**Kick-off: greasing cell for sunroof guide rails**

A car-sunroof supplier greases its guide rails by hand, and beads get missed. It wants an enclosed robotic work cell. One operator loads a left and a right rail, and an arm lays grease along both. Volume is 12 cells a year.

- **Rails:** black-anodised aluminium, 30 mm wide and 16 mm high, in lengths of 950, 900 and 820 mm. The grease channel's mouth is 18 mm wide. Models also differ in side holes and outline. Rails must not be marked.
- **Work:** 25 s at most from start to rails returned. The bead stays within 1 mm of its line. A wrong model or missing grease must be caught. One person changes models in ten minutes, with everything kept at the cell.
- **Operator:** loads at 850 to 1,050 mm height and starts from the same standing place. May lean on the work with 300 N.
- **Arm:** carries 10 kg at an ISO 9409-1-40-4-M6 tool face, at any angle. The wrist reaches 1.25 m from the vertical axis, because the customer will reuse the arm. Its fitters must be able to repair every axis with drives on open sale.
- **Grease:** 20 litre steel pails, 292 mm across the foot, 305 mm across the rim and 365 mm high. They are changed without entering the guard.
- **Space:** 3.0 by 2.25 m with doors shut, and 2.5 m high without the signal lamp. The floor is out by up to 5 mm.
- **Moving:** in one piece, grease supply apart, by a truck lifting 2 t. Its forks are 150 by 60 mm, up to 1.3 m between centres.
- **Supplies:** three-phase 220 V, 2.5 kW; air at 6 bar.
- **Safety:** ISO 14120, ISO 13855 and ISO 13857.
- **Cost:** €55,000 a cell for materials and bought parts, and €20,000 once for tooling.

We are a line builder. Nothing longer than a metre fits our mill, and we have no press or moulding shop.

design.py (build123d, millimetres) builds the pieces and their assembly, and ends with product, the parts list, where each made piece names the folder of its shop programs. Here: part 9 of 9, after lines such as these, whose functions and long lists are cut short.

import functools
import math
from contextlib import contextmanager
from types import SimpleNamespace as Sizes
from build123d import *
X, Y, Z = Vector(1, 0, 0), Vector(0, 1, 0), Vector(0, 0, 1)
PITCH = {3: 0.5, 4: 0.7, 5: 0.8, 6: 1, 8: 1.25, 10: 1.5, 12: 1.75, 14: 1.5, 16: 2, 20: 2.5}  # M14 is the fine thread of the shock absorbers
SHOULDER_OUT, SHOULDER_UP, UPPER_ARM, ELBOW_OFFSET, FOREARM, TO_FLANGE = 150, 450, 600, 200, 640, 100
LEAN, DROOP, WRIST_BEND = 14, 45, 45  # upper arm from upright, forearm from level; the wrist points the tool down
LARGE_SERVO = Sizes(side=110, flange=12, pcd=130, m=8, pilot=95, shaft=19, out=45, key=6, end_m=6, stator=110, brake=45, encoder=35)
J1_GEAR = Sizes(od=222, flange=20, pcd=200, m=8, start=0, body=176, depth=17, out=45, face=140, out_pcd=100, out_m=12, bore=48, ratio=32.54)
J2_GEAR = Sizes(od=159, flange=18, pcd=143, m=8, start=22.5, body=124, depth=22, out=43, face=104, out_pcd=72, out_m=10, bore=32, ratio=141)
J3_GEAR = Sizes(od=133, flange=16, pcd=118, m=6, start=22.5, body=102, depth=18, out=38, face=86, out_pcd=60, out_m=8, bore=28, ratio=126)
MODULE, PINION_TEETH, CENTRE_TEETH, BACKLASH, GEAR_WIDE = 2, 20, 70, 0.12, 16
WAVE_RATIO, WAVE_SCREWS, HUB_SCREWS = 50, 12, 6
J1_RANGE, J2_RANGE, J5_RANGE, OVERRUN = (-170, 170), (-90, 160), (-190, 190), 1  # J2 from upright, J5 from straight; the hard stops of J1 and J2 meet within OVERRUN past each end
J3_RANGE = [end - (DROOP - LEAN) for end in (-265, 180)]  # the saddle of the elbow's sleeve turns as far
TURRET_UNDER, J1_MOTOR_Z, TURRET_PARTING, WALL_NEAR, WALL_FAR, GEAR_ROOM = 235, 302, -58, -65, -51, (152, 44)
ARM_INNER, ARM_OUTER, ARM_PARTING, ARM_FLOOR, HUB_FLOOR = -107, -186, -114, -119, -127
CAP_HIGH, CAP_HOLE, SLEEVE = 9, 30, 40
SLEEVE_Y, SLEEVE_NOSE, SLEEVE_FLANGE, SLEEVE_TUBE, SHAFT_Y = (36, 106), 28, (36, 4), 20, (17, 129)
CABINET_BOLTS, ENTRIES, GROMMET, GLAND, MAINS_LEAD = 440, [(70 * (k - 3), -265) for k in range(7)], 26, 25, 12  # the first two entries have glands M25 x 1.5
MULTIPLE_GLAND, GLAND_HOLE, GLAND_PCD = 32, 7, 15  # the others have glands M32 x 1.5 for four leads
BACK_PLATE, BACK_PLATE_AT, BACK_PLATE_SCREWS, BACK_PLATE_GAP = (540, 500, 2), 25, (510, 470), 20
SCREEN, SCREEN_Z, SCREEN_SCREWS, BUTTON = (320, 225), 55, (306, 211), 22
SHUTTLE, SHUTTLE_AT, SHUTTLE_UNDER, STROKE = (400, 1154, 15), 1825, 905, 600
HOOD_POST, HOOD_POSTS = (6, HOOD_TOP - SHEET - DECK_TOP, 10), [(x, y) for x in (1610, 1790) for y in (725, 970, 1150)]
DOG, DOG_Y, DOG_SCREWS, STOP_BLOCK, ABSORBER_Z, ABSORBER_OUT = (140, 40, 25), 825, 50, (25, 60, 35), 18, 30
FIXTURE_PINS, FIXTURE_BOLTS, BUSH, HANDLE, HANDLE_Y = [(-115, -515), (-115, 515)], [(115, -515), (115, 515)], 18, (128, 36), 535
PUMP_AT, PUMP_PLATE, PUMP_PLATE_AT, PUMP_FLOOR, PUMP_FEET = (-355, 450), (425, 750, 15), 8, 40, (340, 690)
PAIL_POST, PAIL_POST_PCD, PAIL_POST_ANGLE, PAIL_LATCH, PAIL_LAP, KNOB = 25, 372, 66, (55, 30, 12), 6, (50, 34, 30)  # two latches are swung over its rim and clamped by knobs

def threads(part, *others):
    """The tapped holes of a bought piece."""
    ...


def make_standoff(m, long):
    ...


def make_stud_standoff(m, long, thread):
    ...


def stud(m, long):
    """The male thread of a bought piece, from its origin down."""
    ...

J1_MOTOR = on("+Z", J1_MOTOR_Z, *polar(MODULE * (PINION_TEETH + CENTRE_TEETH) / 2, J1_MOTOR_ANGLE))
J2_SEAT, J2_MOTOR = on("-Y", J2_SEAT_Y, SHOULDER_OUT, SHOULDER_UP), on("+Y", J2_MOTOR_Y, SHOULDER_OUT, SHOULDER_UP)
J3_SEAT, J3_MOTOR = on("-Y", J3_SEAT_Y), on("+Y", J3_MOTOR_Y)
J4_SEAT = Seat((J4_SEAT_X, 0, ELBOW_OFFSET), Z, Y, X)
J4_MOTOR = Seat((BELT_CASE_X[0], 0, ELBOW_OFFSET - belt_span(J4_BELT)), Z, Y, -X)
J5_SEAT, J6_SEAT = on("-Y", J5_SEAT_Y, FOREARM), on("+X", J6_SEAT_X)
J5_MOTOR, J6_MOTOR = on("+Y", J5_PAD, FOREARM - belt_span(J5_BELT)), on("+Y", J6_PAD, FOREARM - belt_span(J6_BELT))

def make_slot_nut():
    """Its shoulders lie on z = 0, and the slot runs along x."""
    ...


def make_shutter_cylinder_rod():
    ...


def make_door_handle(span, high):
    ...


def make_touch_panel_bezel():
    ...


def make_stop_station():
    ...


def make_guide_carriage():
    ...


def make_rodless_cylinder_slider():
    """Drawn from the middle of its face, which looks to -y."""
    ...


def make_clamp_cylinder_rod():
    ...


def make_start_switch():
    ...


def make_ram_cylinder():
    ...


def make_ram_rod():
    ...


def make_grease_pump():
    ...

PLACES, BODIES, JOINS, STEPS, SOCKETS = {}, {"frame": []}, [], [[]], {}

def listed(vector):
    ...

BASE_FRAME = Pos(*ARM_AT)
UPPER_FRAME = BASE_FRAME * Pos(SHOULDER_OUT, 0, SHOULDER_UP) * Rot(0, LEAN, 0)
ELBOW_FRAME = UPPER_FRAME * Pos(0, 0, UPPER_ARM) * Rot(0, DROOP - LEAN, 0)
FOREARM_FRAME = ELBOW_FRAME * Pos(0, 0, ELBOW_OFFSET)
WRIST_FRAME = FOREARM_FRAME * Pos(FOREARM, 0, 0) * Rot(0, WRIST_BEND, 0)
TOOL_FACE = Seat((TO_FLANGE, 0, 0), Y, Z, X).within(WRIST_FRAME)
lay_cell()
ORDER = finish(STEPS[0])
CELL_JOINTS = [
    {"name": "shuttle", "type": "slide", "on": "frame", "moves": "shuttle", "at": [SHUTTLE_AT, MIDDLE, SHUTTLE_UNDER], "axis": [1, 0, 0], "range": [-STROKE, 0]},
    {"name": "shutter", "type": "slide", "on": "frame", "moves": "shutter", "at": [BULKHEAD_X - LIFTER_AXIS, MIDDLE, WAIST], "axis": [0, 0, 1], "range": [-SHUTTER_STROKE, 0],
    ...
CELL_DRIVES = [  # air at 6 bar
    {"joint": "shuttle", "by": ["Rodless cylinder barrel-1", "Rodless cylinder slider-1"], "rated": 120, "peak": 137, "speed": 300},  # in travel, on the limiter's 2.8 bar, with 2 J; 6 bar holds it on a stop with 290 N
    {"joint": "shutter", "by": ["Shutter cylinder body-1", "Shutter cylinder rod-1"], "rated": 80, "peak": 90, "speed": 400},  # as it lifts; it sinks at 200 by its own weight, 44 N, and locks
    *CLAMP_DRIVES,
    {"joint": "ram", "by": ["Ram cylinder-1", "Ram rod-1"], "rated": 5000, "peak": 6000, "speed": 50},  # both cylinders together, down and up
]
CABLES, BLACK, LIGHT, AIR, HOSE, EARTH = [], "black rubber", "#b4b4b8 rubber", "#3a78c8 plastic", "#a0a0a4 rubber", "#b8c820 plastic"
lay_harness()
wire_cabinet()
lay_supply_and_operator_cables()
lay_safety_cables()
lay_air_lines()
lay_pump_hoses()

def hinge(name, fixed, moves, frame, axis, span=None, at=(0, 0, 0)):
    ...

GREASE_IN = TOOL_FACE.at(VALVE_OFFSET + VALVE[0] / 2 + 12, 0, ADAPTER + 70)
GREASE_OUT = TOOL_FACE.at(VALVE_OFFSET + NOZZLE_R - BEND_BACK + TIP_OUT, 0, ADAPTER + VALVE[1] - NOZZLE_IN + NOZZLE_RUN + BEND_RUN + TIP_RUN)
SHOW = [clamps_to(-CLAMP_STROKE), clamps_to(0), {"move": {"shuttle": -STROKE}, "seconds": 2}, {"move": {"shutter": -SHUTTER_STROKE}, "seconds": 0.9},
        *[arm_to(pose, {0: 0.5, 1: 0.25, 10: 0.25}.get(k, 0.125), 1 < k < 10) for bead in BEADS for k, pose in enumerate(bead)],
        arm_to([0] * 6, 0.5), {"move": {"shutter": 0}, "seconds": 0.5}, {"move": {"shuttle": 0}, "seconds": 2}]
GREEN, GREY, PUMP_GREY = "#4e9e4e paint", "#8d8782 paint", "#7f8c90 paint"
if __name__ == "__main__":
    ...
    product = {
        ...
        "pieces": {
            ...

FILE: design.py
            "Middle fixture plate": {"folder": "middle_fixture_plate", "material": "aluminium 6061-T6", "finish": "#7fe6ea anodised aluminium"},
            "Locating bush": {"bought": "headed drill bush 12 x 18 x 20, hardened", "material": "hardened steel", "finish": "blackened steel"},
            "Fixture handle": {"bought": "bow handle 128, tapped M6", "material": "aluminium", "finish": "black paint", "threads": threads(make_door_handle(*HANDLE))},
            "Fixture coupler": {"bought": "plug-in coupler for air and sensor signals, 8 bar, 24 V", "material": "PBT", "finish": "black plastic", "grams": 110},
            "Code reader": {"bought": "RFID read head, 13.56 MHz, 24 V 50 mA", "material": "PBT", "finish": "black plastic", "grams": 120},
            "Clamp regulator": {"bought": "miniature pressure regulator with gauge and foot, 8 bar", "material": "aluminium", "finish": "black anodised aluminium", "grams": 110},
            "Sensor box": {"bought": "sensor distribution box, six M8 ports with twin plugs, 24 V", "material": "PBT", "finish": "black plastic", "grams": 120},
            "Air manifold": {"bought": "air distributor, eight push-in outlets for 4 mm tube, with throttles, 8 bar", "material": "aluminium", "finish": "black anodised aluminium", "grams": 160},
            "Nest": {"folder": "nest", "material": "acetal (POM)", "finish": "#e6dc78 plastic"},
            "Tall nest": {"folder": "tall_nest", "material": "acetal (POM)", "finish": "#dcc8c8 plastic"},
            "Cap screw M5x20": {"bought": "ISO4762 M5x20"},
            "End stop": {"folder": "end_stop", "material": "acetal (POM)", "finish": "#8f76b4 plastic"},
            "Tall loading fork": {"folder": "tall_loading_fork", "material": "acetal (POM)", "finish": "black plastic"},
            "Loading fork": {"folder": "loading_fork", "material": "acetal (POM)", "finish": "black plastic"},
            "Clamp riser": {"folder": "clamp_riser", "material": "aluminium 6061-T6", "finish": "black anodised aluminium"},
            "Tall end stop": {"folder": "tall_end_stop", "material": "acetal (POM)", "finish": "#8f76b4 plastic"},
            "Seating sensor": {"bought": "flat inductive sensor, 24 V 10 mA, 4 mm range", "material": "PBT", "finish": "#18d818 plastic", "grams": 20},
            "Light sensor": {"bought": "photoelectric sensor on its bracket, 24 V 20 mA", "material": "PBT", "finish": "#18a818 plastic", "grams": 45},
            "Clamp cylinder body": {"bought": "block air cylinder for side mounting, bore 20, stroke 10, spring return, 8 bar", "material": "aluminium", "finish": "black anodised aluminium", "grams": 90},
            "Clamp cylinder rod": {"bought": "block air cylinder for side mounting, bore 20, stroke 10, spring return, 8 bar", "material": "steel", "finish": "chrome", "grams": 25, "threads": threads(make_clamp_cylinder_rod())},
            "Clamp pad": {"folder": "clamp_pad", "material": "acetal (POM)", "finish": "#c04868 plastic"},
            "Cap screw M4x45": {"bought": "ISO4762 M4x45"},
            "Bay side panel": {"folder": "bay_side_panel", "material": "steel DC01", "finish": "#7fa87f paint"},
            "Gasket 295 by 680": {"bought": "slot gasket strip for slot 8 and a 2 mm panel, 1.9 m", "material": "rubber EPDM", "finish": "black rubber"},
            "Near table rail": {"folder": "near_table_rail", "material": "aluminium 6063-T6", "finish": "black anodised aluminium"},
            "Table sheet": {"folder": "table_sheet", "material": "steel DC01", "finish": "#72e872 paint"},
            "Gasket 295 by 230": {"bought": "slot gasket strip for slot 8 and a 2 mm panel, 1.1 m", "material": "rubber EPDM", "finish": "black rubber"},
            "End cap": {"bought": "end cap for 45 profile, with ribbed pin", "material": "PA6", "finish": "black plastic"},
            "Far table rail": {"folder": "far_table_rail", "material": "aluminium 6063-T6", "finish": "black anodised aluminium"},
            "Air plate": {"folder": "air_plate", "material": "mild steel S235", "finish": "#6c7482 paint"},
            "Valve bank": {"bought": "bank of six 3/2 solenoid valves, a monitored dump valve and a spare outlet, 24 V 1.5 W each, 8 bar", "material": "aluminium", "finish": "#b4b4b4 paint", "grams": 1800},
            "Button screw M6x12": {"bought": "ISO7380 M6x12"},
            "Service unit body": {"bought": "air service unit G1/2, 10 bar: filter regulator with gauge, lockable shut-off valve with pressure switch, soft start valve 24 V 1.5 W", "material": "aluminium", "finish": "black paint", "grams": 1000},
            "Service unit filter": {"bought": "air service unit G1/2, 10 bar: filter regulator with gauge, lockable shut-off valve with pressure switch, soft start valve 24 V 1.5 W", "material": "PC", "finish": "#0c7070 plastic", "grams": 130},
            "Service unit handle": {"bought": "air service unit G1/2, 10 bar: filter regulator with gauge, lockable shut-off valve with pressure switch, soft start valve 24 V 1.5 W", "material": "PA6", "finish": "#e01818 plastic", "grams": 12},
            "Service unit start valve": {"bought": "air service unit G1/2, 10 bar: filter regulator with gauge, lockable shut-off valve with pressure switch, soft start valve 24 V 1.5 W", "material": "steel", "finish": "#b4b0ac paint", "grams": 150},
            "Slot nut": {"bought": "T-slot nut M6 for 45 profile with slot 8, slide-in", "material": "mild steel", "finish": "zinc steel", "threads": threads(make_slot_nut())},
            "Button screw M6x16": {"bought": "ISO7380 M6x16"},
            "Bulkhead": {"folder": "bulkhead", "material": "steel DC01", "finish": "black paint"},
            "Edge strip": {"bought": "edge protection strip for 1.5 sheet, 0.4 m", "material": "rubber EPDM", "finish": "black rubber"},
            "Deck": {"folder": "deck", "material": "aluminium 6061-T6", "finish": "black anodised aluminium"},
            "Cap screw M8x20": {"bought": "ISO4762 M8x20"},
            "Riser": {"folder": "riser", "material": "mild steel S235", "finish": "zinc steel"},
            "Guide rail": {"bought": "profile rail size 20, 930 long, with two carriages, 17.8 kN", "material": "bearing steel", "finish": "ground steel", "grams": 2050},
            "Cap screw M5x25": {"bought": "ISO4762 M5x25"},
            "Guide carriage": {"bought": "profile rail size 20, 930 long, with two carriages, 17.8 kN", "material": "bearing steel", "finish": "ground steel", "grams": 300, "threads": threads(make_guide_carriage())},
            "Rodless cylinder barrel": {"bought": "rodless air cylinder, wide body, bore 25, stroke 600, 8 bar, with floating yoke, throttles and two end sensors", "material": "aluminium", "finish": "aluminium", "grams": 4500},
            "Rodless cylinder slider": {"bought": "rodless air cylinder, wide body, bore 25, stroke 600, 8 bar, with floating yoke, throttles and two end sensors", "material": "aluminium", "finish": "dark grey paint", "grams": 800, "threads": threads(make_rodless_cylinder_slider())},
            "Yoke": {"folder": "yoke", "material": "mild steel S235", "finish": "zinc steel"},
            "Cap screw M6x65": {"bought": "ISO4762 M6x65"},
            "Cap screw M6x20": {"bought": "ISO4762 M6x20"},
            "Stop block": {"folder": "stop_block", "material": "steel C45", "finish": "blackened steel"},
            "Cap screw M8x50": {"bought": "ISO4762 M8x50"},
            "Shock absorber": {"bought": "shock absorber M14 x 1.5 with stop collar and lock nut, 30 J", "material": "steel", "finish": "blackened steel", "threads": [{"male": True, "d": 14, "pitch": PITCH[14], "from": [0, 0, 8], "to": [0, 0, ABSORBER_OUT + STOP_BLOCK[0]]}]},
            "Pressure limiter": {"bought": "two-pressure valve block: two regulators sealed at 2.8 bar, with pressure switches and a monitored bypass valve, 24 V 1.5 W, 8 bar", "material": "aluminium", "finish": "black anodised aluminium", "grams": 520},
            "Chain bracket": {"bought": "end bracket with strain relief for a small energy chain", "material": "PA6", "finish": "black plastic"},
            "Hood post": {"bought": "hexagon standoff M6 x 65, male and female", "material": "steel", "finish": "zinc steel", "threads": threads(make_stud_standoff(*HOOD_POST), stud(*HOOD_POST[::2]))},
            "Slide hood": {"folder": "slide_hood", "material": "steel DC01", "finish": "black paint"},
            "Shuttle plate": {"folder": "shuttle_plate", "material": "aluminium 6061-T6", "finish": "#e6e07c anodised aluminium"},
            "Shuttle safety edge": {"bought": "self-adhesive safety edge ISO 13856-2, 20 x 15, 1154 long, 24 V 10 mA", "material": "rubber EPDM", "finish": "black rubber"},
            "Shuttle cover": {"folder": "shuttle_cover", "material": "steel DC01", "finish": "#72e872 paint"},
            "Stop dog": {"folder": "stop_dog", "material": "steel C45", "finish": "blackened steel"},
            "Sunroof rail": {"bought": "sunroof guide rail, the customer's part", "material": "aluminium", "finish": "black anodised aluminium", "prop": True},

            "Rear bay rail": {"folder": "rear_bay_rail", "material": "aluminium 6063-T6", "finish": "black anodised aluminium"},
            "Far pane": {"folder": "far_pane", "material": "PC", "finish": "clear"},
            "Gasket 520 by 560": {"bought": "slot gasket strip for slot 8 and a 5 mm panel, 2.2 m", "material": "rubber EPDM", "finish": "black rubber"},
            "Cabinet rail": {"folder": "cabinet_rail", "material": "aluminium 6063-T6", "finish": "black anodised aluminium"},
            "Narrow panel": {"folder": "narrow_panel", "material": "steel DC01", "finish": GREEN},
            "Gasket 268 by 680": {"bought": "slot gasket strip for slot 8 and a 2 mm panel, 1.9 m", "material": "rubber EPDM", "finish": "black rubber"},
            "Cabinet head rail": {"folder": "cabinet_head_rail", "material": "aluminium 6063-T6", "finish": "black anodised aluminium"},
            "Cap screw M8x40": {"bought": "ISO4762 M8x40"},
            "Controller panel": {"folder": "controller_panel", "material": "steel DC01", "finish": GREEN},
            "Gasket 520 by 665": {"bought": "slot gasket strip for slot 8 and a 2 mm panel, 2.4 m", "material": "rubber EPDM", "finish": "black rubber"},
            "Far panel": {"folder": "far_panel", "material": "steel DC01", "finish": GREEN},
            "Gasket 520 by 570": {"bought": "slot gasket strip for slot 8 and a 2 mm panel, 2.2 m", "material": "rubber EPDM", "finish": "black rubber"},
            "Cabinet panel": {"folder": "cabinet_panel", "material": "steel DC01", "finish": GREEN},
            "Gasket 975 by 450": {"bought": "slot gasket strip for slot 8 and a 2 mm panel, 2.9 m", "material": "rubber EPDM", "finish": "black rubber"},
            "Narrow pane": {"folder": "narrow_pane", "material": "PC", "finish": "clear"},
            "Gasket 520 by 720": {"bought": "slot gasket strip for slot 8 and a 5 mm panel, 2.5 m", "material": "rubber EPDM", "finish": "black rubber"},
            "Waist rail": {"folder": "waist_rail", "material": "aluminium 6063-T6", "finish": "black anodised aluminium"},
            "Wide pane": {"folder": "wide_pane", "material": "PC", "finish": "clear"},
            "Gasket 975 by 720": {"bought": "slot gasket strip for slot 8 and a 5 mm panel, 3.4 m", "material": "rubber EPDM", "finish": "black rubber"},
            "Rear panel": {"folder": "rear_panel", "material": "steel DC01", "finish": GREEN},
            "Gasket 832 by 1175": {"bought": "slot gasket strip for slot 8 and a 2 mm panel, 4.0 m", "material": "rubber EPDM", "finish": "black rubber"},
            "Half rail": {"folder": "half_rail", "material": "aluminium 6063-T6", "finish": "black anodised aluminium"},
            "Hose pane": {"folder": "hose_pane", "material": "PC", "finish": "clear"},
            "Gasket 832 by 720": {"bought": "slot gasket strip for slot 8 and a 5 mm panel, 3.1 m", "material": "rubber EPDM", "finish": "black rubber"},
            "End pane": {"folder": "end_pane", "material": "PC", "finish": "clear"},
            "Lintel": {"folder": "lintel", "material": "aluminium 6063-T6", "finish": "black anodised aluminium"},
            "Front mullion": {"folder": "front_mullion", "material": "aluminium 6063-T6", "finish": "black anodised aluminium"},
            "Front panel": {"folder": "front_panel", "material": "steel DC01", "finish": GREEN},
            "Gasket 832 by 195": {"bought": "slot gasket strip for slot 8 and a 2 mm panel, 2.1 m", "material": "rubber EPDM", "finish": "black rubber"},
            "Operator pane": {"folder": "operator_pane", "material": "PC", "finish": "clear"},

            "Strap": {"folder": "strap", "material": "mild steel S235", "finish": "black paint"},
            "Shutter cylinder body": {"bought": "guided air cylinder, single acting, bore 16, stroke 175, 8 bar, with throttles, a pilot check valve, an end lock and two safety end sensors", "material": "aluminium", "finish": "black anodised aluminium", "grams": 1100},
            "Shutter cylinder rod": {"bought": "guided air cylinder, single acting, bore 16, stroke 175, 8 bar, with throttles, a pilot check valve, an end lock and two safety end sensors", "material": "steel", "finish": "chrome", "grams": 480, "threads": threads(make_shutter_cylinder_rod())},
            "Shutter": {"folder": "shutter", "material": "steel DC01", "finish": "black paint"},
            "Shutter safety edge": {"bought": "self-adhesive safety edge ISO 13856-2, 20 x 15, 1230 long, 24 V 10 mA", "material": "rubber EPDM", "finish": "black rubber"},
            "Shutter guide": {"folder": "shutter_guide", "material": "acetal (POM)", "finish": "black plastic"},
            "Cap screw M6x55": {"bought": "ISO4762 M6x55"},
            "Stop station box": {"bought": "emergency stop in a slim box, two normally closed contacts, 24 V 3 A", "material": "PC", "finish": "#f0e010 plastic", "grams": 140, "threads": threads(make_stop_station())},
            "Stop station button": {"bought": "emergency stop in a slim box, two normally closed contacts, 24 V 3 A", "material": "PA6", "finish": "#e01010 plastic", "grams": 25, "threads": [{"male": True, "d": 20, "pitch": PITCH[20], "from": [0, 0, 0], "to": [0, 0, -10]}]},
            "Eaves rail": {"folder": "eaves_rail", "material": "aluminium 6063-T6", "finish": "black anodised aluminium"},
            "Roof end rail": {"folder": "roof_end_rail", "material": "aluminium 6063-T6", "finish": "black anodised aluminium"},
            "Rear roof pane": {"folder": "rear_roof_pane", "material": "PC", "finish": "clear"},
            "Gasket 1090 by 1710": {"bought": "slot gasket strip for slot 8 and a 5 mm panel, 5.6 m", "material": "rubber EPDM", "finish": "black rubber"},
            "Front roof pane": {"folder": "front_roof_pane", "material": "PC", "finish": "clear"},
            "Gasket 405 by 1710": {"bought": "slot gasket strip for slot 8 and a 5 mm panel, 4.2 m", "material": "rubber EPDM", "finish": "black rubber"},
            "Light curtain": {"bought": "slim safety light curtain, a stick of the pair of sender and receiver, 280 mm field, 14 mm resolution, with blanking, 24 V 3 W", "material": "aluminium", "finish": "black paint", "grams": 200},
            "Guard skirt": {"folder": "guard_skirt", "material": "rubber NBR", "finish": "#8a6f86 rubber"},
            "Skirt strip": {"folder": "skirt_strip", "material": "steel DC01", "finish": "black paint"},
            "Reset box": {"bought": "button box with reset and call buttons, 24 V 3 A", "material": "ABS", "finish": "#8f9cc0 plastic", "grams": 300},
            "Main switch": {"bought": "enclosed main switch with lockable handle and two cable glands, 3 poles, 400 V 25 A", "material": "PC", "finish": "grey plastic", "grams": 380},
            "Grease meter": {"bought": "gear flow meter for grease with pressure switch, 250 bar, G1/4, 24 V 1 W", "material": "stainless steel", "finish": "stainless steel", "grams": 2600},
            "Blow gun body": {"bought": "air blow gun in its holder, 8 bar", "material": "PA6", "finish": "#585858 plastic", "grams": 200},
            "Blow gun lance": {"bought": "air blow gun in its holder, 8 bar", "material": "stainless steel", "finish": "stainless steel", "grams": 40},
            "Door switch": {"bought": "safety door switch with magnetic guard locking, 500 N, two channels, 24 V 6 W", "material": "PA6-GF30", "finish": "#b8c0d8 plastic", "grams": 380},
            "Door lock": {"bought": "safety door switch with magnetic guard locking, 1000 N, two channels, 24 V 12 W", "material": "aluminium", "finish": "black paint", "grams": 1100},
            "Hose entry plate": {"folder": "hose_entry_plate", "material": "steel DC01", "finish": "black paint"},
            "Balancer track": {"folder": "balancer_track", "material": "mild steel S235", "finish": "#9187c8 paint"},
            "Spring balancer": {"bought": "spring balancer 0.5 to 1.5 kg, 1.5 m of rope", "material": "aluminium", "finish": "#b0b0b0 paint", "grams": 600},
            "Lamp housing": {"bought": "LED machine lamp 1160 mm, 24 V 36 W", "material": "PC", "finish": "#c8c8c8 plastic", "grams": 1500},
            "Lamp diffuser": {"bought": "LED machine lamp 1160 mm, 24 V 36 W", "material": "PC", "finish": "#8a8a8a plastic", "grams": 600},
            "Tower pole": {"bought": "signal tower 60, four LED tiers, 24 V 4 W", "material": "aluminium", "finish": "black paint", "grams": 250},
            "Tower blue lamp": {"bought": "signal tower 60, four LED tiers, 24 V 4 W", "material": "PC", "finish": "#3f8fc0 plastic", "grams": 70},
            "Tower green lamp": {"bought": "signal tower 60, four LED tiers, 24 V 4 W", "material": "PC", "finish": "#18b430 plastic", "grams": 70},
            "Tower amber lamp": {"bought": "signal tower 60, four LED tiers, 24 V 4 W", "material": "PC", "finish": "#d0bc2c plastic", "grams": 70},
            "Tower red lamp": {"bought": "signal tower 60, four LED tiers, 24 V 4 W", "material": "PC", "finish": "#c8203c plastic", "grams": 70},
            "Tower cap": {"bought": "signal tower 60, four LED tiers, 24 V 4 W", "material": "PC", "finish": "white plastic", "grams": 20},
            "Start tab": {"folder": "start_tab", "material": "mild steel S235", "finish": "#7fc8a4 paint"},
            "Start switch": {"bought": "touch start switch for two-hand control, 24 V 50 mA", "material": "PC", "finish": "#606060 plastic", "grams": 60, "threads": threads(make_start_switch())},
            "Cabinet": {"folder": "cabinet", "material": "steel DC01", "finish": GREY},
            "Cabinet shim": {"bought": "laminated shim washer 6.6 x 24 x 5, peeled to the gap", "material": "stainless steel", "finish": "stainless steel"},
            "Grommet": {"bought": "rubber grommet for a 26 hole", "material": "rubber EPDM", "finish": "black rubber"},
            "Cable gland body": {"bought": "nylon cable gland M25 x 1.5 with lock nut, tightened on a 12 mm lead", "material": "PA6", "finish": "light grey plastic", "grams": 19, "threads": [{"male": True, "d": GLAND, "pitch": 1.5, "from": [0, 0, 0], "to": [0, 0, -9]}]},
            "Cable gland nut": {"bought": "nylon cable gland M25 x 1.5 with lock nut, tightened on a 12 mm lead", "material": "PA6", "finish": "light grey plastic", "grams": 3, "threads": [{"male": False, "d": GLAND, "pitch": 1.5, "from": [0, 0, 0], "to": [0, 0, 6]}]},
            "Multiple gland body": {"bought": "nylon cable gland M32 x 1.5 with lock nut and a seal for four leads of up to 7", "material": "PA6", "finish": "light grey plastic", "grams": 34, "threads": [{"male": True, "d": MULTIPLE_GLAND, "pitch": 1.5, "from": [0, 0, 0], "to": [0, 0, -9]}]},
            "Multiple gland nut": {"bought": "nylon cable gland M32 x 1.5 with lock nut and a seal for four leads of up to 7", "material": "PA6", "finish": "light grey plastic", "grams": 4, "threads": [{"male": False, "d": MULTIPLE_GLAND, "pitch": 1.5, "from": [0, 0, 0], "to": [0, 0, 6]}]},
            "Earth stud": {"bought": "ISO7380 M6x12"},
            "Nut M6": {"bought": "ISO4032 M6"},
            "Plate standoff": {"bought": "hexagon standoff M6 x 20, female both ends", "material": "steel", "finish": "zinc steel", "threads": threads(make_standoff(6, BACK_PLATE_GAP))},
            "Back plate": {"folder": "back_plate", "material": "galvanised steel DX51D", "finish": "zinc steel"},
            "Clinch nut": {"bought": "CLINCH M4"},
            "Lid washer": {"bought": "self-adhesive rubber washer 4.5 x 12 x 1.5", "material": "rubber EPDM", "finish": "black rubber"},
            "DIN rail": {"bought": "top-hat rail EN 60715 35 x 7.5, 480 long", "material": "steel", "finish": "zinc steel"},
            "Main breaker": {"bought": "circuit breaker, 3 poles, C16, 400 V, for DIN rail", "material": "PC V0", "finish": "white plastic", "grams": 340},
            "Breaker": {"bought": "circuit breaker, 2 poles, C6, 230 V AC or 60 V DC, for DIN rail", "material": "PC V0", "finish": "white plastic", "grams": 220},
            "Contactor": {"bought": "safety contactor, 3 poles, 400 V 18 A, coil 24 V, for DIN rail", "material": "PC V0", "finish": "dark grey plastic", "grams": 420},
            "Power supply": {"bought": "power supply 100-240 V to 24 V 10 A 240 W, for DIN rail", "material": "PC V0", "finish": "#9aa0a8 plastic", "grams": 1000},
            "PLC": {"bought": "PLC, 24 V 12 W, 14 inputs and 10 outputs, for DIN rail", "material": "PC V0", "finish": "#5c6670 plastic", "grams": 420},
            "Input output module": {"bought": "PLC module, 8 inputs and 8 outputs, 24 V, for DIN rail", "material": "PC V0", "finish": "#5c6670 plastic", "grams": 180},
            "Network switch": {"bought": "Ethernet switch, 5 ports, 24 V 3 W, for DIN rail", "material": "PC V0", "finish": "#2a7f9a plastic", "grams": 200},
            "Safety controller": {"bought": "programmable safety controller, 32 inputs and 8 outputs, with two-hand, safety-edge, muting, guard-locking and delayed-stop functions, 24 V 8 W, for DIN rail", "material": "PC V0", "finish": "#d83030 plastic", "grams": 520},
            "Terminal row": {"bought": "row of 40 spring terminals, 2.5 mm2 24 A, with earth terminals, for DIN rail", "material": "PC V0", "finish": "#707078 plastic", "grams": 420},
            "Wire duct": {"bought": "slotted wire duct 30 x 60, 480 long", "material": "PVC", "finish": "grey plastic"},
            "Cabinet cover": {"folder": "cabinet_cover", "material": "steel DC01", "finish": GREY},
            "Weld stud": {"bought": "weld stud M6 x 12, ISO 13918 PT", "material": "mild steel", "finish": "copper", "threads": [{"male": True, "d": 6, "pitch": PITCH[6], "from": [0, 0, 0], "to": [0, 0, 12]}]},
            "Cabinet seal": {"bought": "self-adhesive foam strip 12 x 6, 2.4 m", "material": "rubber EPDM", "finish": "black rubber", "grams": 30},
            "Operator mount": {"folder": "operator_mount", "material": "aluminium 6061-T6", "finish": "#c4c4c4 paint"},
            "Operator box": {"folder": "operator_box", "material": "steel DC01", "finish": "#c4c4c4 paint"},
            "Operator front": {"folder": "operator_front", "material": "steel DC01", "finish": "#c4c4c4 paint"},
            "Operator seal": {"bought": "self-adhesive foam strip 12 x 6, 1.6 m", "material": "rubber EPDM", "finish": "black rubber", "grams": 20},
            "Touch panel bezel": {"bought": "touch panel 12 inch, 24 V 14 W", "material": "PC-ABS", "finish": "black plastic", "grams": 1900, "threads": threads(make_touch_panel_bezel())},
            "Touch panel screen": {"bought": "touch panel 12 inch, 24 V 14 W", "material": "glass", "finish": "#70748c plastic", "grams": 200},
            "Pilot lamp": {"bought": "LED pilot lamp 22 mm, 24 V 0.5 W", "material": "PA6", "finish": "#109c9c plastic", "threads": [{"male": True, "d": BUTTON, "pitch": 1, "from": [0, 0, 0], "to": [0, 0, -16]}]},
            "Button nut": {"bought": "ring nut M22 x 1 for panel buttons", "material": "PA6", "finish": "black plastic", "threads": [{"male": False, "d": BUTTON, "pitch": 1, "from": [0, 0, 0], "to": [0, 0, 7]}]},
            "Start button": {"bought": "push button 22 mm, one normally open contact, 24 V 3 A", "material": "PA6", "finish": "#58c858 plastic", "threads": [{"male": True, "d": BUTTON, "pitch": 1, "from": [0, 0, 0], "to": [0, 0, -16]}]},
            "Stop button": {"bought": "push button 22 mm, one normally closed contact, 24 V 3 A", "material": "PA6", "finish": "#e01010 plastic", "threads": [{"male": True, "d": BUTTON, "pitch": 1, "from": [0, 0, 0], "to": [0, 0, -16]}]},
            "Stop collar": {"bought": "yellow legend ring 60 for an emergency stop", "material": "PC", "finish": "#f0e010 plastic"},
            "Emergency stop": {"bought": "emergency stop button 22 mm, two normally closed contacts, 24 V 3 A", "material": "PA6", "finish": "#e01010 plastic", "threads": [{"male": True, "d": BUTTON, "pitch": 1, "from": [0, 0, 0], "to": [0, 0, -16]}]},
            "Door stile": {"folder": "door_stile", "material": "aluminium 6063-T6", "finish": "black anodised aluminium"},
            "Door rail": {"folder": "door_rail", "material": "aluminium 6063-T6", "finish": "black anodised aluminium"},
            "Door panel": {"folder": "door_panel", "material": "steel DC01", "finish": GREEN},
            "Gasket 875 by 1123": {"bought": "slot gasket strip for slot 8 and a 2 mm panel, 4.0 m", "material": "rubber EPDM", "finish": "black rubber"},
            "Door pane": {"folder": "door_pane", "material": "PC", "finish": "clear"},
            "Gasket 875 by 668": {"bought": "slot gasket strip for slot 8 and a 5 mm panel, 3.1 m", "material": "rubber EPDM", "finish": "black rubber"},
            "Door handle": {"bought": "bow handle 128, through holes", "material": "PA6-GF30", "finish": "black plastic"},
            "Door actuator": {"bought": "coded armature plate for the door lock", "material": "steel", "finish": "zinc steel"},
            "Lock actuator": {"bought": "coded armature plate for the 1000 N door lock", "material": "steel", "finish": "blackened steel"},
            "Hinge frame leaf": {"bought": "profile hinge 45 x 70, zinc die-cast", "material": "zinc", "finish": "black paint"},
            "Hinge door leaf": {"bought": "profile hinge 45 x 70, zinc die-cast", "material": "zinc", "finish": "black paint"},
            "Pump base": {"folder": "pump_base", "material": "mild steel S235", "finish": PUMP_GREY},
            "Levelling foot": {"bought": "levelling foot 64 with M12 stud and anchoring lug", "material": "steel", "finish": "zinc steel", "threads": [{"male": True, "d": 12, "pitch": 1.75, "from": [0, 0, PUMP_FLOOR - PUMP_PLATE[2]], "to": [0, 0, PUMP_FLOOR + 14]}]},
            "Nut M12": {"bought": "ISO4032 M12"},
            "Ram cylinder": {"bought": "ram air cylinder, bore 80, stroke 500, 8 bar, foot mounted, with an end sensor", "material": "aluminium", "finish": "#566064 paint", "grams": 13500, "threads": threads(make_ram_cylinder())},
            "Ram rod": {"bought": "ram air cylinder, bore 80, stroke 500, 8 bar, foot mounted, with an end sensor", "material": "steel", "finish": "chrome", "grams": 4600, "threads": threads(make_ram_rod())},
            "Bracket arm": {"folder": "bracket_arm", "material": "mild steel S235", "finish": PUMP_GREY},
            "Bracket tie": {"folder": "bracket_tie", "material": "mild steel S235", "finish": PUMP_GREY},
            "Bracket stub": {"folder": "bracket_stub", "material": "mild steel S235", "finish": PUMP_GREY},
            "Hose hoop": {"folder": "hose_hoop", "material": "mild steel S235", "finish": PUMP_GREY},
            "Crossbeam": {"folder": "crossbeam", "material": "mild steel S235", "finish": PUMP_GREY},
            "Crossbeam cap": {"folder": "crossbeam_cap", "material": "mild steel S235", "finish": PUMP_GREY},
            "Hanger rod": {"folder": "hanger_rod", "material": "steel C45", "finish": "zinc steel"},
            "Hanger plate": {"folder": "hanger_plate", "material": "mild steel S235", "finish": PUMP_GREY},
            "Grease pump body": {"bought": "air-driven piston pump for grease, 25 to 1, 150 bar, with outlet filter and regulator", "material": "steel", "finish": "#6c787c paint", "grams": 19000, "threads": threads(make_grease_pump())},
            "Grease pump O-ring": {"bought": "air-driven piston pump for grease, 25 to 1, 150 bar, with outlet filter and regulator", "material": "rubber NBR", "finish": "black rubber"},
            "Pump air valve": {"bought": "air control block: regulator with shut-off valve and gauge for the pump, 5/3 hand valve for the ram, push-button valve for the blow-off, 8 bar", "material": "aluminium", "finish": PUMP_GREY, "grams": 900},
            "Follower plate": {"folder": "follower_plate", "material": "aluminium 6061-T6", "finish": "aluminium"},
            "Wiper ring": {"bought": "double-lip wiper ring for a 20 litre pail, 310", "material": "rubber NBR", "finish": "black rubber"},
            "Blow-off valve": {"bought": "check valve, M8 stud, for a 6 mm air line, 16 bar", "material": "brass", "finish": "zinc steel", "threads": [stud(8, 10)]},
            "Pail stop": {"folder": "pail_stop", "material": "mild steel S235", "finish": "zinc steel"},
            "Pail post": {"folder": "pail_post", "material": "mild steel S235", "finish": PUMP_GREY},
            "Pail latch": {"folder": "pail_latch", "material": "mild steel S235", "finish": "zinc steel"},
            "Star knob": {"bought": "star knob 50, M10x30 stud, DIN 6336", "material": "steel", "finish": "black plastic", "grams": 63, "threads": [stud(10, KNOB[2])]},
            "Cap screw M12x35": {"bought": "ISO4762 M12x35"},
            "Cap screw M16x30": {"bought": "ISO4762 M16x30"},
        },
        "bodies": BODIES,
        "joins": JOINS,
        # The ranges are the bare arm's. In the cell, the controller's safe zones keep it off the guard and the deck, and the tool off the forearm
        # The controller counts J3 from the level, and keeps the two arms within the 310 degrees that the elbow's sleeve leaves them
        "joints": [
            hinge("J1", "frame", "turret", BASE_FRAME, Z, list(J1_RANGE), (0, 0, TURRET_UNDER)),
            hinge("J2", "turret", "upper arm", BASE_FRAME, Y, [end - LEAN for end in J2_RANGE], J2_SEAT.origin),
            hinge("J3", "upper arm", "elbow", ELBOW_FRAME, Y, J3_RANGE, J3_SEAT.origin),
            hinge("J4", "elbow", "forearm", ELBOW_FRAME, X, [-190, 190], J4_SEAT.origin),
            hinge("J5", "forearm", "wrist", FOREARM_FRAME, Y, [end - WRIST_BEND for end in J5_RANGE], J5_SEAT.origin),
            hinge("J6", "wrist", "flange", WRIST_FRAME, X, [-360, 360], J6_SEAT.origin),
            hinge("J1 gear", "turret", "J1 gear", BASE_FRAME, Z, at=(0, 0, J1_MOTOR_Z - LARGE_SERVO.out)),
            hinge("J1 rotor", "turret", "J1 rotor", BASE_FRAME, Z, at=J1_MOTOR.origin),
            hinge("J2 rotor", "turret", "J2 rotor", BASE_FRAME, Y, at=J2_MOTOR.origin),
            hinge("J3 rotor", "elbow", "J3 rotor", ELBOW_FRAME, Y, at=J3_MOTOR.origin),
            hinge("J4 input", "elbow", "J4 input", ELBOW_FRAME, X, at=J4_SEAT.origin),
            hinge("J4 rotor", "elbow", "J4 rotor", ELBOW_FRAME, X, at=J4_MOTOR.origin),
            hinge("J5 input", "forearm", "J5 input", FOREARM_FRAME, Y, at=J5_SEAT.origin),
            hinge("J5 rotor", "forearm", "J5 rotor", FOREARM_FRAME, Y, at=J5_MOTOR.origin),
            hinge("J6 input", "wrist", "J6 input", WRIST_FRAME, X, at=J6_SEAT.origin),
            hinge("J6 shaft", "wrist", "J6 shaft", WRIST_FRAME, Y, at=(0, sum(SLEEVE_Y) / 2, 0)),
            hinge("J6 rotor", "forearm", "J6 rotor", FOREARM_FRAME, Y, at=J6_MOTOR.origin),
            hinge("saddle", "upper arm", "saddle", UPPER_FRAME, Y, J3_RANGE, (0, ARM_OUTER - CAP_HIGH / 2, UPPER_ARM)),
            *CELL_JOINTS,
        ],

        "couples": [
            {"follows": "J1 gear", "drive": "J1", "ratio": J1_GEAR.ratio, "between": ["J1 reducer centre gear-1", "J1 reducer carrier-1"], "unit": True},
            {"follows": "J1 rotor", "drive": "J1 gear", "ratio": -CENTRE_TEETH / PINION_TEETH, "between": ["Pinion-1", "J1 reducer centre gear-1"]},
            {"follows": "J2 rotor", "drive": "J2", "ratio": J2_GEAR.ratio, "between": ["J2 reducer input gear-1", "J2 reducer carrier-1"], "unit": True},
            {"follows": "J3 rotor", "drive": "J3", "ratio": -J3_GEAR.ratio, "between": ["J3 reducer input gear-1", "J3 reducer carrier-1"], "unit": True},
            *[{"follows": f"{axis} input", "drive": axis, "ratio": -WAVE_RATIO, "between": [f"{axis} reducer input-1", f"{axis} reducer output-1"], "unit": True} for axis in ("J4", "J5", "J6")],
            *[{"follows": f"{axis} rotor", "drive": f"{axis} input", "between": [f"{axis} motor pulley-1", f"{axis} hollow pulley-1"], "belt": f"{axis} belt-1"} for axis in ("J4", "J5")],
            {"follows": "J6 shaft", "drive": "J6 input", "ratio": -1, "between": ["Mitre gear-1", "Hollow mitre gear-1"]},
            # The cross shaft lies on the axis of J5, so this rotor also turns with J5, and the controller allows for it
            {"follows": "J6 rotor", "drive": "J6 shaft", "between": ["J6 motor pulley-1", "Cross shaft pulley-1"], "belt": "J6 belt-1"},
            {"follows": "saddle", "drive": "J3", "ratio": 1, "cable": True},
        ],
        "drives": [
            {"joint": "J1", "by": ["Large servo stator-1", "Large servo rotor-1"], "rated": 430, "peak": 1200, "speed": 210, "brake": True},
            {"joint": "J2", "by": ["Large servo stator-2", "Large servo rotor-2"], "rated": 412, "peak": 1029, "speed": 190, "brake": True},
            {"joint": "J3", "by": ["Medium servo stator-1", "Medium servo rotor-1"], "rated": 240, "peak": 612, "speed": 210, "brake": True},
            {"joint": "J4", "by": ["Small servo stator-1", "Small servo rotor-1"], "rated": 39, "peak": 98, "speed": 400, "brake": True},
            {"joint": "J5", "by": ["Wrist servo stator-1", "Wrist servo rotor-1"], "rated": 25, "peak": 56, "speed": 400, "brake": True},
            {"joint": "J6", "by": ["Wrist servo stator-2", "Wrist servo rotor-2"], "rated": 16, "peak": 34, "speed": 600, "brake": True, "with": "J5"},
            *CELL_DRIVES,
        ],
        "tools": [{"on": "Tool flange-1", "at": listed(TOOL_FACE.origin), "payload_kg": 10}],
        "order": ORDER,
        "stops": [{"joint": "shuttle", "at": -STROKE, "between": ["Stop dog-1", "Shock absorber-1"]}, {"joint": "shuttle", "at": 0, "between": ["Stop dog-1", "Shock absorber-2"]},
                  {"joint": "door", "at": 0, "between": ["Lock actuator-1", "Door lock-1"]}, {"joint": "door", "at": 0, "between": ["Door actuator-1", "Door switch-1"]}],
        "stands": False,
        # The anchors in the floor plates (M20) and in the lugs of the pump's feet (M10) come with the floor, and aren't drawn
        "mounted": [f"{name}-{k}" for name in ("Floor plate", "Levelling foot") for k in (1, 2, 3, 4)],
        # Supply: three-phase 220 V, 16 A, by the mains lead and the main switch to the terminal row and the main breaker; air at 6 bar to the filter regulator.
        # Earth: from the terminal row to a stud each on the back plate, the cabinet, its cover and the base, and in their leads to the controller and the arm.
        # 220 V, 6 A, to the controller: its computer straight from the main breaker, so that it stays on; its amplifier through two contactors in series.
        # The safety controller reads, each on two channels, the four emergency stops, the door's lock and switch, the curtain, the safety edges, the end sensors of shutter and shuttle,
        #   the limiter's pressure switches and the two start switches.
        #   It stops the arm by the controller's stop inputs, then opens the contactors, works the dump valve, and frees the door once the arm stands; any emergency stop frees it too.
        #   The arm runs only while the door and the shutter are shut and locked. The clamps close, and the shuttle and the shutter move, only while both start switches are held.
        #   Switches and curtain stand too near for ISO 13855, so shuttle and shutter keep under the 150 N and 10 J of ISO 14120, and a touch on a safety edge reverses them.
        #   The limiter's bypass opens only within 4 mm of a stop, to hold the shuttle there. The curtain is muted while the shuttle passes; broken, it keeps the shutter up.
        #   With the door open, the arm is taught at low speed from the controller's pendant, which has an enabling switch, is put away
        # 220 V, a 6 A breaker: the power supply. 24 V, 10 A, from it: PLC and its modules, network switch and safety controller; and through the second 6 A breaker
        #   the lamp, touch panel, buttons, tower, curtain, safety edges, limiter, door lock, door and start switches, the seating, end and pail sensors, the meter, by which the PLC checks each bead,
        #   and five coils of the valve bank, 1.5 W each with its own diode, on the PLC's transistor outputs (shuttle in, shuttle out, clamps, pump, dispensing valve).
        #   Only 24 V leaves the cabinet, but for the controller's supply.
        # 200 V from the controller's amplifier, by the arm's cable and the heavy connector: a lead to each motor, with two cores for its 24 V brake (of 10 to J1 and J2,
        #   25 A peak; of 6.5 to J3, 13 A, J4, 8 A, and J5 and J6, 5 A). 5 V from its main board: a lead of 5 to each encoder, backed by 3.6 V from the battery board.
        "cables": CABLES,
        "show": SHOW,
        "carries": [{"on": ["Fixture plate-1"], "newtons": 300}],
        "spec": {"grams": 1400000, "volts": 220, "watts": 2500, "mates": [["Tool flange-1", "PCD 40"]],
                 "flows": [{"of": "grease", "bar": 50, "in": listed(GREASE_IN), "out": listed(GREASE_OUT), "bore": 2.5}]},
    }
